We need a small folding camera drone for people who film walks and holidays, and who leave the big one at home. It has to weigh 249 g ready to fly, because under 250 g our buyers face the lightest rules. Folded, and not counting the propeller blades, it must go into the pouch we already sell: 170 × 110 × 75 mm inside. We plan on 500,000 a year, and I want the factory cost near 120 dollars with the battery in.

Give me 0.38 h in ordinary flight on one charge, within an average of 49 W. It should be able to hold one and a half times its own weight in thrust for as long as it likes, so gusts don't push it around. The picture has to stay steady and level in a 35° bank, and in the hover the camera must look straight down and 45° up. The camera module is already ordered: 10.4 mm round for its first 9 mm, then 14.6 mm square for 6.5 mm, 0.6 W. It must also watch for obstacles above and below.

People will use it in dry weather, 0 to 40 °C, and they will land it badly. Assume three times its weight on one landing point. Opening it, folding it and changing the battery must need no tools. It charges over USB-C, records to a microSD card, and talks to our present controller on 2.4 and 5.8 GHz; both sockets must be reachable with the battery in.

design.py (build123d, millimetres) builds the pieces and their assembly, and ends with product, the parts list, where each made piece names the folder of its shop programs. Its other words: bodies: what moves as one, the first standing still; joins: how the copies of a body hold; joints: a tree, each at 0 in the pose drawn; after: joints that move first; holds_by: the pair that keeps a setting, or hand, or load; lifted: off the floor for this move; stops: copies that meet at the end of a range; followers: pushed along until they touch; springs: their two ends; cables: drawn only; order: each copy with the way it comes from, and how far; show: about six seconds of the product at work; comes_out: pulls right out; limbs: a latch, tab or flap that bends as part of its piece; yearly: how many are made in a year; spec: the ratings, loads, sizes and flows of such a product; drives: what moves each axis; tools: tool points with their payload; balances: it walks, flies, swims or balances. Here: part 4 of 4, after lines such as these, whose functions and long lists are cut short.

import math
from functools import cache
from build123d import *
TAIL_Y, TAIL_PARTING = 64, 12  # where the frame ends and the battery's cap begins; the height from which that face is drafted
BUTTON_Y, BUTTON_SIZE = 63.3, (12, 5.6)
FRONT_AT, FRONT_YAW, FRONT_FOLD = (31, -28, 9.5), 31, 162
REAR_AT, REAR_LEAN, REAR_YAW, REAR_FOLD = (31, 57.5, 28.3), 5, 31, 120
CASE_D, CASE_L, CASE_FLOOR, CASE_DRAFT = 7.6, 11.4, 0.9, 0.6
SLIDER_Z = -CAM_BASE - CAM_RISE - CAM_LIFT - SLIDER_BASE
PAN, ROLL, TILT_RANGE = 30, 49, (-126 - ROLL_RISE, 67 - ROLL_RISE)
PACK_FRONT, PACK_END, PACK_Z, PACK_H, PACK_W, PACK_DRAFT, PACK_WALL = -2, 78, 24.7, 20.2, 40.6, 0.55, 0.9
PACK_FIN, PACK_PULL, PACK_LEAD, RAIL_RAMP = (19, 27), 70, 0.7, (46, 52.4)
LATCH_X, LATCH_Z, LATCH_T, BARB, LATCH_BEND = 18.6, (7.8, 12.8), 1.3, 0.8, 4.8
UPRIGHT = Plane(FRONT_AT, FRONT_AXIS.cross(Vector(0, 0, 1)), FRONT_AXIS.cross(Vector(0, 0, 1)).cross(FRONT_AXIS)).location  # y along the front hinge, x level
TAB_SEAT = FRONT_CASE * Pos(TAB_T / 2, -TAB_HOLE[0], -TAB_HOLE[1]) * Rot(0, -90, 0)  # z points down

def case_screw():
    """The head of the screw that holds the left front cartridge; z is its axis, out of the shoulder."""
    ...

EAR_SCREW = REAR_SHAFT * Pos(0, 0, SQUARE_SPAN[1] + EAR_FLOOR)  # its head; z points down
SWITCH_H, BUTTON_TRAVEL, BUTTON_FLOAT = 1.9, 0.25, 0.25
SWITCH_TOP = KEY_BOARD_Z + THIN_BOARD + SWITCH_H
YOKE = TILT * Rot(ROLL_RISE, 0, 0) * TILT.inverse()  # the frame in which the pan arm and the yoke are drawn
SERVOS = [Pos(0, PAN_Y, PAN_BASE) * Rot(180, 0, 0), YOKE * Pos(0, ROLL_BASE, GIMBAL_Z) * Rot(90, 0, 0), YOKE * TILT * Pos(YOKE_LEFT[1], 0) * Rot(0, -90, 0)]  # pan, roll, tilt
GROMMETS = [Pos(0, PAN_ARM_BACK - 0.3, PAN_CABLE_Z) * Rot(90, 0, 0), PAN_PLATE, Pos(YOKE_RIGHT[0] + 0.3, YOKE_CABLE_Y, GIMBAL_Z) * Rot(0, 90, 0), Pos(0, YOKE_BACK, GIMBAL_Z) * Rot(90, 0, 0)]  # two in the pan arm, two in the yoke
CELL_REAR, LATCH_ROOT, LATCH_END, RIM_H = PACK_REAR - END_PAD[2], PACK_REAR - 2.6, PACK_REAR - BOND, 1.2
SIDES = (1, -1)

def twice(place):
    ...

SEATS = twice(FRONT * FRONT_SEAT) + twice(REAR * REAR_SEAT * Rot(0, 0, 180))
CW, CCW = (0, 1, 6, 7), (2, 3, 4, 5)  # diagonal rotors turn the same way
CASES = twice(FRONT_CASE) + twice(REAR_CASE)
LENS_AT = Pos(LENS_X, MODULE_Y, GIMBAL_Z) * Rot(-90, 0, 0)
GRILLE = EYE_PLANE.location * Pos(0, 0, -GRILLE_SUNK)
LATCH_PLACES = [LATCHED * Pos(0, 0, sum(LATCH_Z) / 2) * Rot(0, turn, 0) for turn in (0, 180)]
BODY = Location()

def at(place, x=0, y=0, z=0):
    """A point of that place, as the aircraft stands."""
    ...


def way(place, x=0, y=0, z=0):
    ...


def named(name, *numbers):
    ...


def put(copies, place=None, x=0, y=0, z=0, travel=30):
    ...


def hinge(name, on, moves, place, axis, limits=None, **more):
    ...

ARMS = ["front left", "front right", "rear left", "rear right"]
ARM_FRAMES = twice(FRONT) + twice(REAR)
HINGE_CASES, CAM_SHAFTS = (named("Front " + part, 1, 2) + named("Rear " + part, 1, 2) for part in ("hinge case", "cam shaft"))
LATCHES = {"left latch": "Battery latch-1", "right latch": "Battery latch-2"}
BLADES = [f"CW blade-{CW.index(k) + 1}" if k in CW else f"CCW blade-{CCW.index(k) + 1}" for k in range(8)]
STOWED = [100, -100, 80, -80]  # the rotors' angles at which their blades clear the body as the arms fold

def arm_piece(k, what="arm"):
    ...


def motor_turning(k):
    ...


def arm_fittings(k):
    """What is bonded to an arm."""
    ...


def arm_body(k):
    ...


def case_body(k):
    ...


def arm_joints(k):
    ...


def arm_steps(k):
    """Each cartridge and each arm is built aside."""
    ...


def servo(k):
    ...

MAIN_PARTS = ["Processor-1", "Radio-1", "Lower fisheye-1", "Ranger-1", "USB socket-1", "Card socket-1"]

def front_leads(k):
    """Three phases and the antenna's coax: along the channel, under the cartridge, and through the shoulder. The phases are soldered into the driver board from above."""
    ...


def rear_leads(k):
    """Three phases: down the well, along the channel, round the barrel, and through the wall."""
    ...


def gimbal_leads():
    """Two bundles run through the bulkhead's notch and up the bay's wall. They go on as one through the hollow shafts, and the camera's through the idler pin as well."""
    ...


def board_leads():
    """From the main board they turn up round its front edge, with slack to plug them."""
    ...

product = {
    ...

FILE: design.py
    "bodies": {
        "body": ["Middle frame-1"],
        **{ARMS[k] + " arm": arm_body(k) for k in range(4)},
        **{ARMS[k] + " cam": [f"Sliding cam-{k + 1}"] for k in range(4)},
        **{ARMS[k] + " bell": motor_turning(k) + named("Blade screw", 2 * k + 1, 2 * k + 2) for k in range(4)},
        **{f"{ARMS[k // 2]} blade {k % 2 + 1}": [BLADES[k]] for k in range(8)},
        "button": ["Power button-1"], "plunger": ["Switch plunger-1"],
        "battery": ["Battery sleeve-1", "Battery cap-1", *LATCHES.values(), *named("Cell", 1, 2), "Cell pad-1", *named("Cell cushion", 1, 2), "End pad-1", "Cell holder-1", "Gauge board-1", "Battery socket-1"],
        "pan arm": ["Gimbal rotor-1", *named("Gimbal screw", 1, 2), "Pan arm-1", *named("Grommet", 1, 2), *servo(1)[:3]],
        "yoke": ["Gimbal rotor-2", *named("Gimbal screw", 3, 4), "Roll yoke-1", *named("Grommet", 3, 4), *servo(2)[:3], "Tilt cover-1", "Idler cover-1", "Idler outer ring-1"],
        "camera": ["Gimbal rotor-3", "Camera front-1", "Camera rear-1", "Camera window-1", "Camera module-1", "Sensor pad-1", "Idler pin-1", "Pin liner-1", "Idler inner ring-1"],
    },
    "joins": [
        *([piece, arm_piece(k), "glue"] for k in range(4) for piece in arm_fittings(k)),
        *([grille, "Middle frame-1", "glue"] for grille in named("Nose grille", 1, 2)),
        ["Fisheye bezel-1", "Top shell-1", "glue"],
        *([damper, seat, "snap"] for damper in named("Damper", 1, 2, 3, 4) for seat in ("Gimbal mount-1", "Gimbal plate-1")),
        ["Gimbal stator-1", "Gimbal plate-1", "glue"], ["Gimbal stator-2", "Pan arm-1", "glue"], *([piece, "Pan arm-1", "glue"] for piece in named("Grommet", 1, 2)),
        *([piece, "Roll yoke-1", "glue"] for piece in ("Gimbal stator-3", "Tilt cover-1", "Idler cover-1", "Idler outer ring-1", *named("Grommet", 3, 4))),
        *([piece, "Camera front-1", "glue"] for piece in ("Camera rear-1", "Camera window-1", "Camera module-1", "Gimbal rotor-3", "Idler pin-1")),
        ["Idler inner ring-1", "Idler pin-1", "glue"], ["Pin liner-1", "Idler pin-1", "glue"],
        ["Battery sleeve-1", "Battery cap-1", "weld"],  # ultrasonic
        *([latch, "Battery cap-1", "glue"] for latch in LATCHES.values()),
        *([f"Cell-{n}", pad, "glue"] for n in (1, 2) for pad in ("Cell pad-1", f"Cell cushion-{n}", "End pad-1")), ["End pad-1", "Battery cap-1", "glue"],  # by their own adhesive
        ["Gauge board-1", "Cell holder-1", "glue"],
        ["Processor pad-1", "Processor-1", "glue"], ["Radio pad-1", "Radio-1", "glue"], ["Sensor pad-1", "Camera module-1", "glue"],  # by their own adhesive
        ["Battery socket-1", "Gauge board-1", "solder"], ["Battery socket-1", "Battery sleeve-1", "glue"], ["Battery plug-1", "Driver board-1", "solder"],
        *([part, "Main board-1", "solder"] for part in MAIN_PARTS),
        ["Patch antenna-1", "Satellite board-1", "solder"], ["Power switch-1", "Button board-1", "solder"],
    ],
    "joints": [
        *(joint for k in range(4) for joint in arm_joints(k)),
        *({"name": name, "type": "slide", "on": "body", "moves": body, "at": at(BODY, 0, BUTTON_Y, SWITCH_TOP), "axis": way(BODY, z=-1), "range": [0, BUTTON_TRAVEL], "holds_by": [holder, "Switch plunger-1"]}
          for name, body, holder in (("press", "button", "Power button-1"), ("click", "plunger", "Power switch-1"))),
        {"name": "battery", "type": "slide", "on": "body", "moves": "battery", "at": at(BODY, 0, TAIL_Y, PACK_Z), "axis": way(BODY, y=1), "range": [0, PACK_PULL], "comes_out": True, "lifted": True,
         "after": {latch: LATCH_BEND for latch in LATCHES}, "holds_by": ["left latch", "Middle frame-1"]},
        hinge("pan", "body", "pan arm", SERVOS[0], (0, 0, -1), (-PAN, PAN)),
        hinge("roll", "pan arm", "yoke", SERVOS[1], (0, 0, 1), (-ROLL, ROLL)),
        hinge("tilt", "yoke", "camera", SERVOS[2], (0, 0, 1), TILT_RANGE),
    ],
    "limbs": [{"name": name, "of": latch, "box": [[16, 58, -4], [24, LATCH_ROOT, 4]], "at": at(place, LATCH_X - LATCH_T / 2, LATCH_ROOT), "axis": way(place, z=-1), "range": [0, LATCH_BEND]}
              for (name, latch), place in zip(LATCHES.items(), LATCH_PLACES)],
    "stops": [
        *({"joint": ARMS[k] + " fold", "at": angle, "between": [CAM_SHAFTS[k], HINGE_CASES[k]]} for k in range(4) for angle in (0, FRONT_FOLD if k < 2 else REAR_FOLD)),
        *({"joint": "pan", "at": side * PAN, "between": ["Pan arm-1", "Gimbal plate-1"]} for side in SIDES),
        *({"joint": "roll", "at": side * ROLL, "between": ["Roll yoke-1", "Pan arm-1"]} for side in SIDES),
        *({"joint": "tilt", "at": angle, "between": ["Camera front-1", "Roll yoke-1"]} for angle in TILT_RANGE),
    ],
    "followers": [{"joint": ARMS[k] + " detent", "between": [f"Sliding cam-{k + 1}", CAM_SHAFTS[k]], "toward": -1} for k in range(4)]
    + [{"joint": "click", "between": ["Switch plunger-1", "Power button-1"], "toward": -1}],
    "springs": [{"copy": f"Hinge spring-{k + 1}", "from": [case_body(k), at(CASES[k], z=CASE_FLOOR - CASE_L)], "to": [ARMS[k] + " cam", at(CASES[k], z=SLIDER_Z)]} for k in range(4)],
    # As drawn the aircraft weighs 272 g: a rotor lifts its 68 g at 6,200 rpm and 7.7 mN m, and 125 g at its rated torque.
    "drives": [
        *({"joint": ARMS[k] + " rotor", "by": [f"Motor stator-{k + 1}", f"Motor bell-{k + 1}"], "rated": 0.014, "peak": 0.026, "speed": 66000} for k in range(4)),
        *({"joint": name, "by": [f"Gimbal stator-{k + 1}", f"Gimbal rotor-{k + 1}"], "rated": 0.002, "peak": 0.004, "speed": 100} for k, name in enumerate(("pan", "roll", "tilt"))),
    ],
    "tools": [{"on": "Camera front-1", "at": at(LENS_AT), "payload_kg": 0}],
    "balances": True,
    # Rails: BAT+, two cells in series, 7.32 V: 5 A in hover, 7 A in ordinary flight, 9 A with all rotors at rated torque and 22 A for seconds at their peak,
    #   through the four tabs, the gauge board's two 12 A fuses side by side and its protection, and three blades a pole; VM, BAT+ behind the driver board's main switch, 22 A,
    #   and on to the main board by three cores of the driver harness, 1.5 A; +3V3 of the driver board, from VM, 0.25 A; +3V3 of the main board, from VM, 2 A;
    #   VBUS, 5 V 3 A from the USB socket to the charger, which gives BAT+ 1.45 A by three more cores, ahead of the main switch, and watches the pack's thermistor.
    # Each rotor motor (3.1 A in its phases at rated torque, 5.7 A at peak): three half bridges and a controller that commutates on the open phase's back EMF, three phase wires.
    # Pan, roll and tilt motors (0.4 A): one three-phase driver each on the main board; seven cores each from its gimbal plug: three phases, two Hall signals and their supply.
    # Camera module: camera plug, nineteen micro-coax cores: four lanes and their clock, master clock, control bus, the inertial sensor's own SPI bus, supply.
    # Upper fisheye: fisheye plug, ten cores. Lower fisheye, ranger, radio and both sockets: soldered to the main board.
    # Satellite receiver: satellite plug, four wires. Link antennas: one coax each to the radio's two sockets.
    # Power button, lamps and compass: ten wires to the driver board, whose main switch cuts all drives, also while it charges.
    "cables": [*front_leads(0), *front_leads(1), *rear_leads(2), *rear_leads(3), *gimbal_leads(), *board_leads()],
    "order": [
        *(group for k in range(4) for group in arm_steps(k)),
        {"group": "camera", "steps": [put("Camera front-1"), *(put(piece, BODY, y=1) for piece in ("Camera window-1", "Camera module-1", "Sensor pad-1", "Camera rear-1"))]},
        {"group": "pan motor", "steps": [put("Gimbal plate-1"), put(servo(0), BODY, z=-1)]},
        *({"group": name, "steps": [put(piece), *(put(f"Grommet-{k + 1}", YOKE * GROMMETS[k], z=1, travel=4) for k in numbers)]} for name, piece, numbers in (("pan arm", "Pan arm-1", (0, 1)), ("yoke", "Roll yoke-1", (2, 3)))),
        # The gimbal is built, balanced and tested on the bench. Its leads are threaded through each shaft as it goes on, and get their plugs last.
        {"group": "gimbal", "steps": [
            put("Gimbal mount-1"), put(named("Damper", 1, 2, 3, 4), BODY, z=1), put("@pan motor", BODY, z=1),
            put("@pan arm", BODY, z=-1, travel=35), put(named("Gimbal screw", 1, 2), BODY, z=-1),
            put(servo(1), YOKE, y=-1, travel=40), put("@yoke", YOKE, y=-1), put(named("Gimbal screw", 3, 4), YOKE, y=-1),
            put("@camera", YOKE, y=-1), put(servo(2), BODY, x=1, travel=15), put("Tilt cover-1", BODY, x=1, travel=3),
            put(["Idler outer ring-1", "Idler inner ring-1"], BODY, x=-1, travel=10), *(put(piece, BODY, x=-1, travel=10) for piece in ("Idler pin-1", "Pin liner-1")), put("Idler cover-1", BODY, x=-1, travel=3)]},
        {"group": "driver", "steps": [put("Driver board-1"), put("Battery plug-1", BODY, z=-1)]},
        {"group": "button", "steps": [put("Button board-1"), put(["Power switch-1", "Switch plunger-1"], BODY, z=1)]},
        {"group": "satellite", "steps": [put("Satellite board-1"), put("Patch antenna-1", BODY, z=1)]},
        {"group": "main", "steps": [put("Main board-1"), put(MAIN_PARTS, BODY, z=-1), put(["Processor pad-1", "Radio pad-1"], BODY, z=-1)]},
        {"group": "top", "steps": [put("Top shell-1"), put("Fisheye bezel-1", BODY, z=1), put(["Upper fisheye-1", "Power button-1"], BODY, z=-1), put("@satellite", BODY, z=-1), put(named("Short screw", 5, 6, 7, 8), BODY, z=-1)]},
        {"group": "gauge", "steps": [put("Gauge board-1"), put("Battery socket-1", BODY, y=-1), put("Cell holder-1", BODY, y=1)]},
        # the tabs are soldered from the board's open front, and the core is tested, before it goes into the sleeve
        {"group": "core", "steps": [put("Cell-2"), *(put(piece, BODY, z=1) for piece in ("Cell pad-1", "Cell-1", "Cell cushion-1")), put("Cell cushion-2", BODY, z=-1), put("End pad-1", BODY, y=1), put("@gauge", BODY, y=-1)]},
        {"group": "cap", "steps": [put("Battery cap-1"), put(named("Battery latch", 1, 2), BODY, y=-1)]},
        {"group": "battery", "steps": [put("Battery sleeve-1"), *(put(group, BODY, y=1, travel=90) for group in ("@core", "@cap"))]},
        put("Middle frame-1"),
        *(put(f"Nose grille-{k + 1}", place, z=1, travel=10) for k, place in enumerate(twice(GRILLE))),
        *(put(f"@{ARMS[k]} arm", place, z=-1, travel=40) for k, place in enumerate(twice(UPRIGHT))),
        *(put(f"Hinge screw-{k + 1}", place, z=1, travel=12) for k, place in enumerate(twice(case_screw()))),
        *(put(f"Shell screw-{k + 7}", place, z=1, travel=15) for k, place in enumerate(twice(TAB_SEAT))),
        *(put(f"@{ARMS[k]} arm", ARM_FRAMES[k], z=1) for k in (2, 3)),
        *(put(f"Ear screw-{k + 1}", place, z=1, travel=10) for k, place in enumerate(twice(EAR_SCREW))),
        put("@driver", BODY, z=1), put(named("Short screw", 1, 2, 3, 4), BODY, z=1), put("@button", BODY, z=1),
        put("@top", BODY, z=1), put(named("Tail screw", 1, 2) + named("Shell screw", 1, 2), BODY, z=-1, travel=50),
        put("@gimbal", BODY, z=-1, travel=45), put(named("Shell screw", 9, 10), BODY, z=-1, travel=45),
        # all leads plug into the main board's underside, which lies open until the heat sink goes on
        put("@main", BODY, z=-1), put("Heat sink-1", BODY, z=-1), put(named("Sink screw", 1, 2, 3, 4), BODY, z=-1),
        put("Bottom cover-1", BODY, z=-1), put(named("Shell screw", 3, 4, 5, 6), BODY, z=-1),
        *(step for k in range(4) for step in (put(BLADES[2 * k:2 * k + 2], SEATS[k], z=1, travel=15), put(named("Blade screw", 2 * k + 1, 2 * k + 2), SEATS[k], z=1, travel=15))),
        put("@battery", BODY, y=1, travel=85),
    ],
    "show": [
        {"move": {arm + " rotor": angle for arm, angle in zip(ARMS, STOWED)}, "seconds": 0.4},
        {"move": {arm + " fold": angle for arm, angle in zip(ARMS, (FRONT_FOLD, FRONT_FOLD, REAR_FOLD, REAR_FOLD))}, "seconds": 1.1},
        {"move": {arm + " fold": 0 for arm in ARMS}, "seconds": 1.1},
        *({"move": {**{ARMS[k] + " rotor": 720 * (step + 1) * (-1 if 2 * k in CW else 1) for k in range(4)}, **gimbal}, "seconds": 1, "steady": True}
          for step, gimbal in enumerate(({"tilt": -100}, {"tilt": -20, "pan": 25, "roll": 30}, {"tilt": 20, "pan": -25, "roll": -30}, {"tilt": 0, "pan": 0, "roll": 0}))),
    ],
    "spec": {"grams": 249, "volts": 7.32, "watts": 49, "run_hours": 0.38},  # in ordinary flight
}
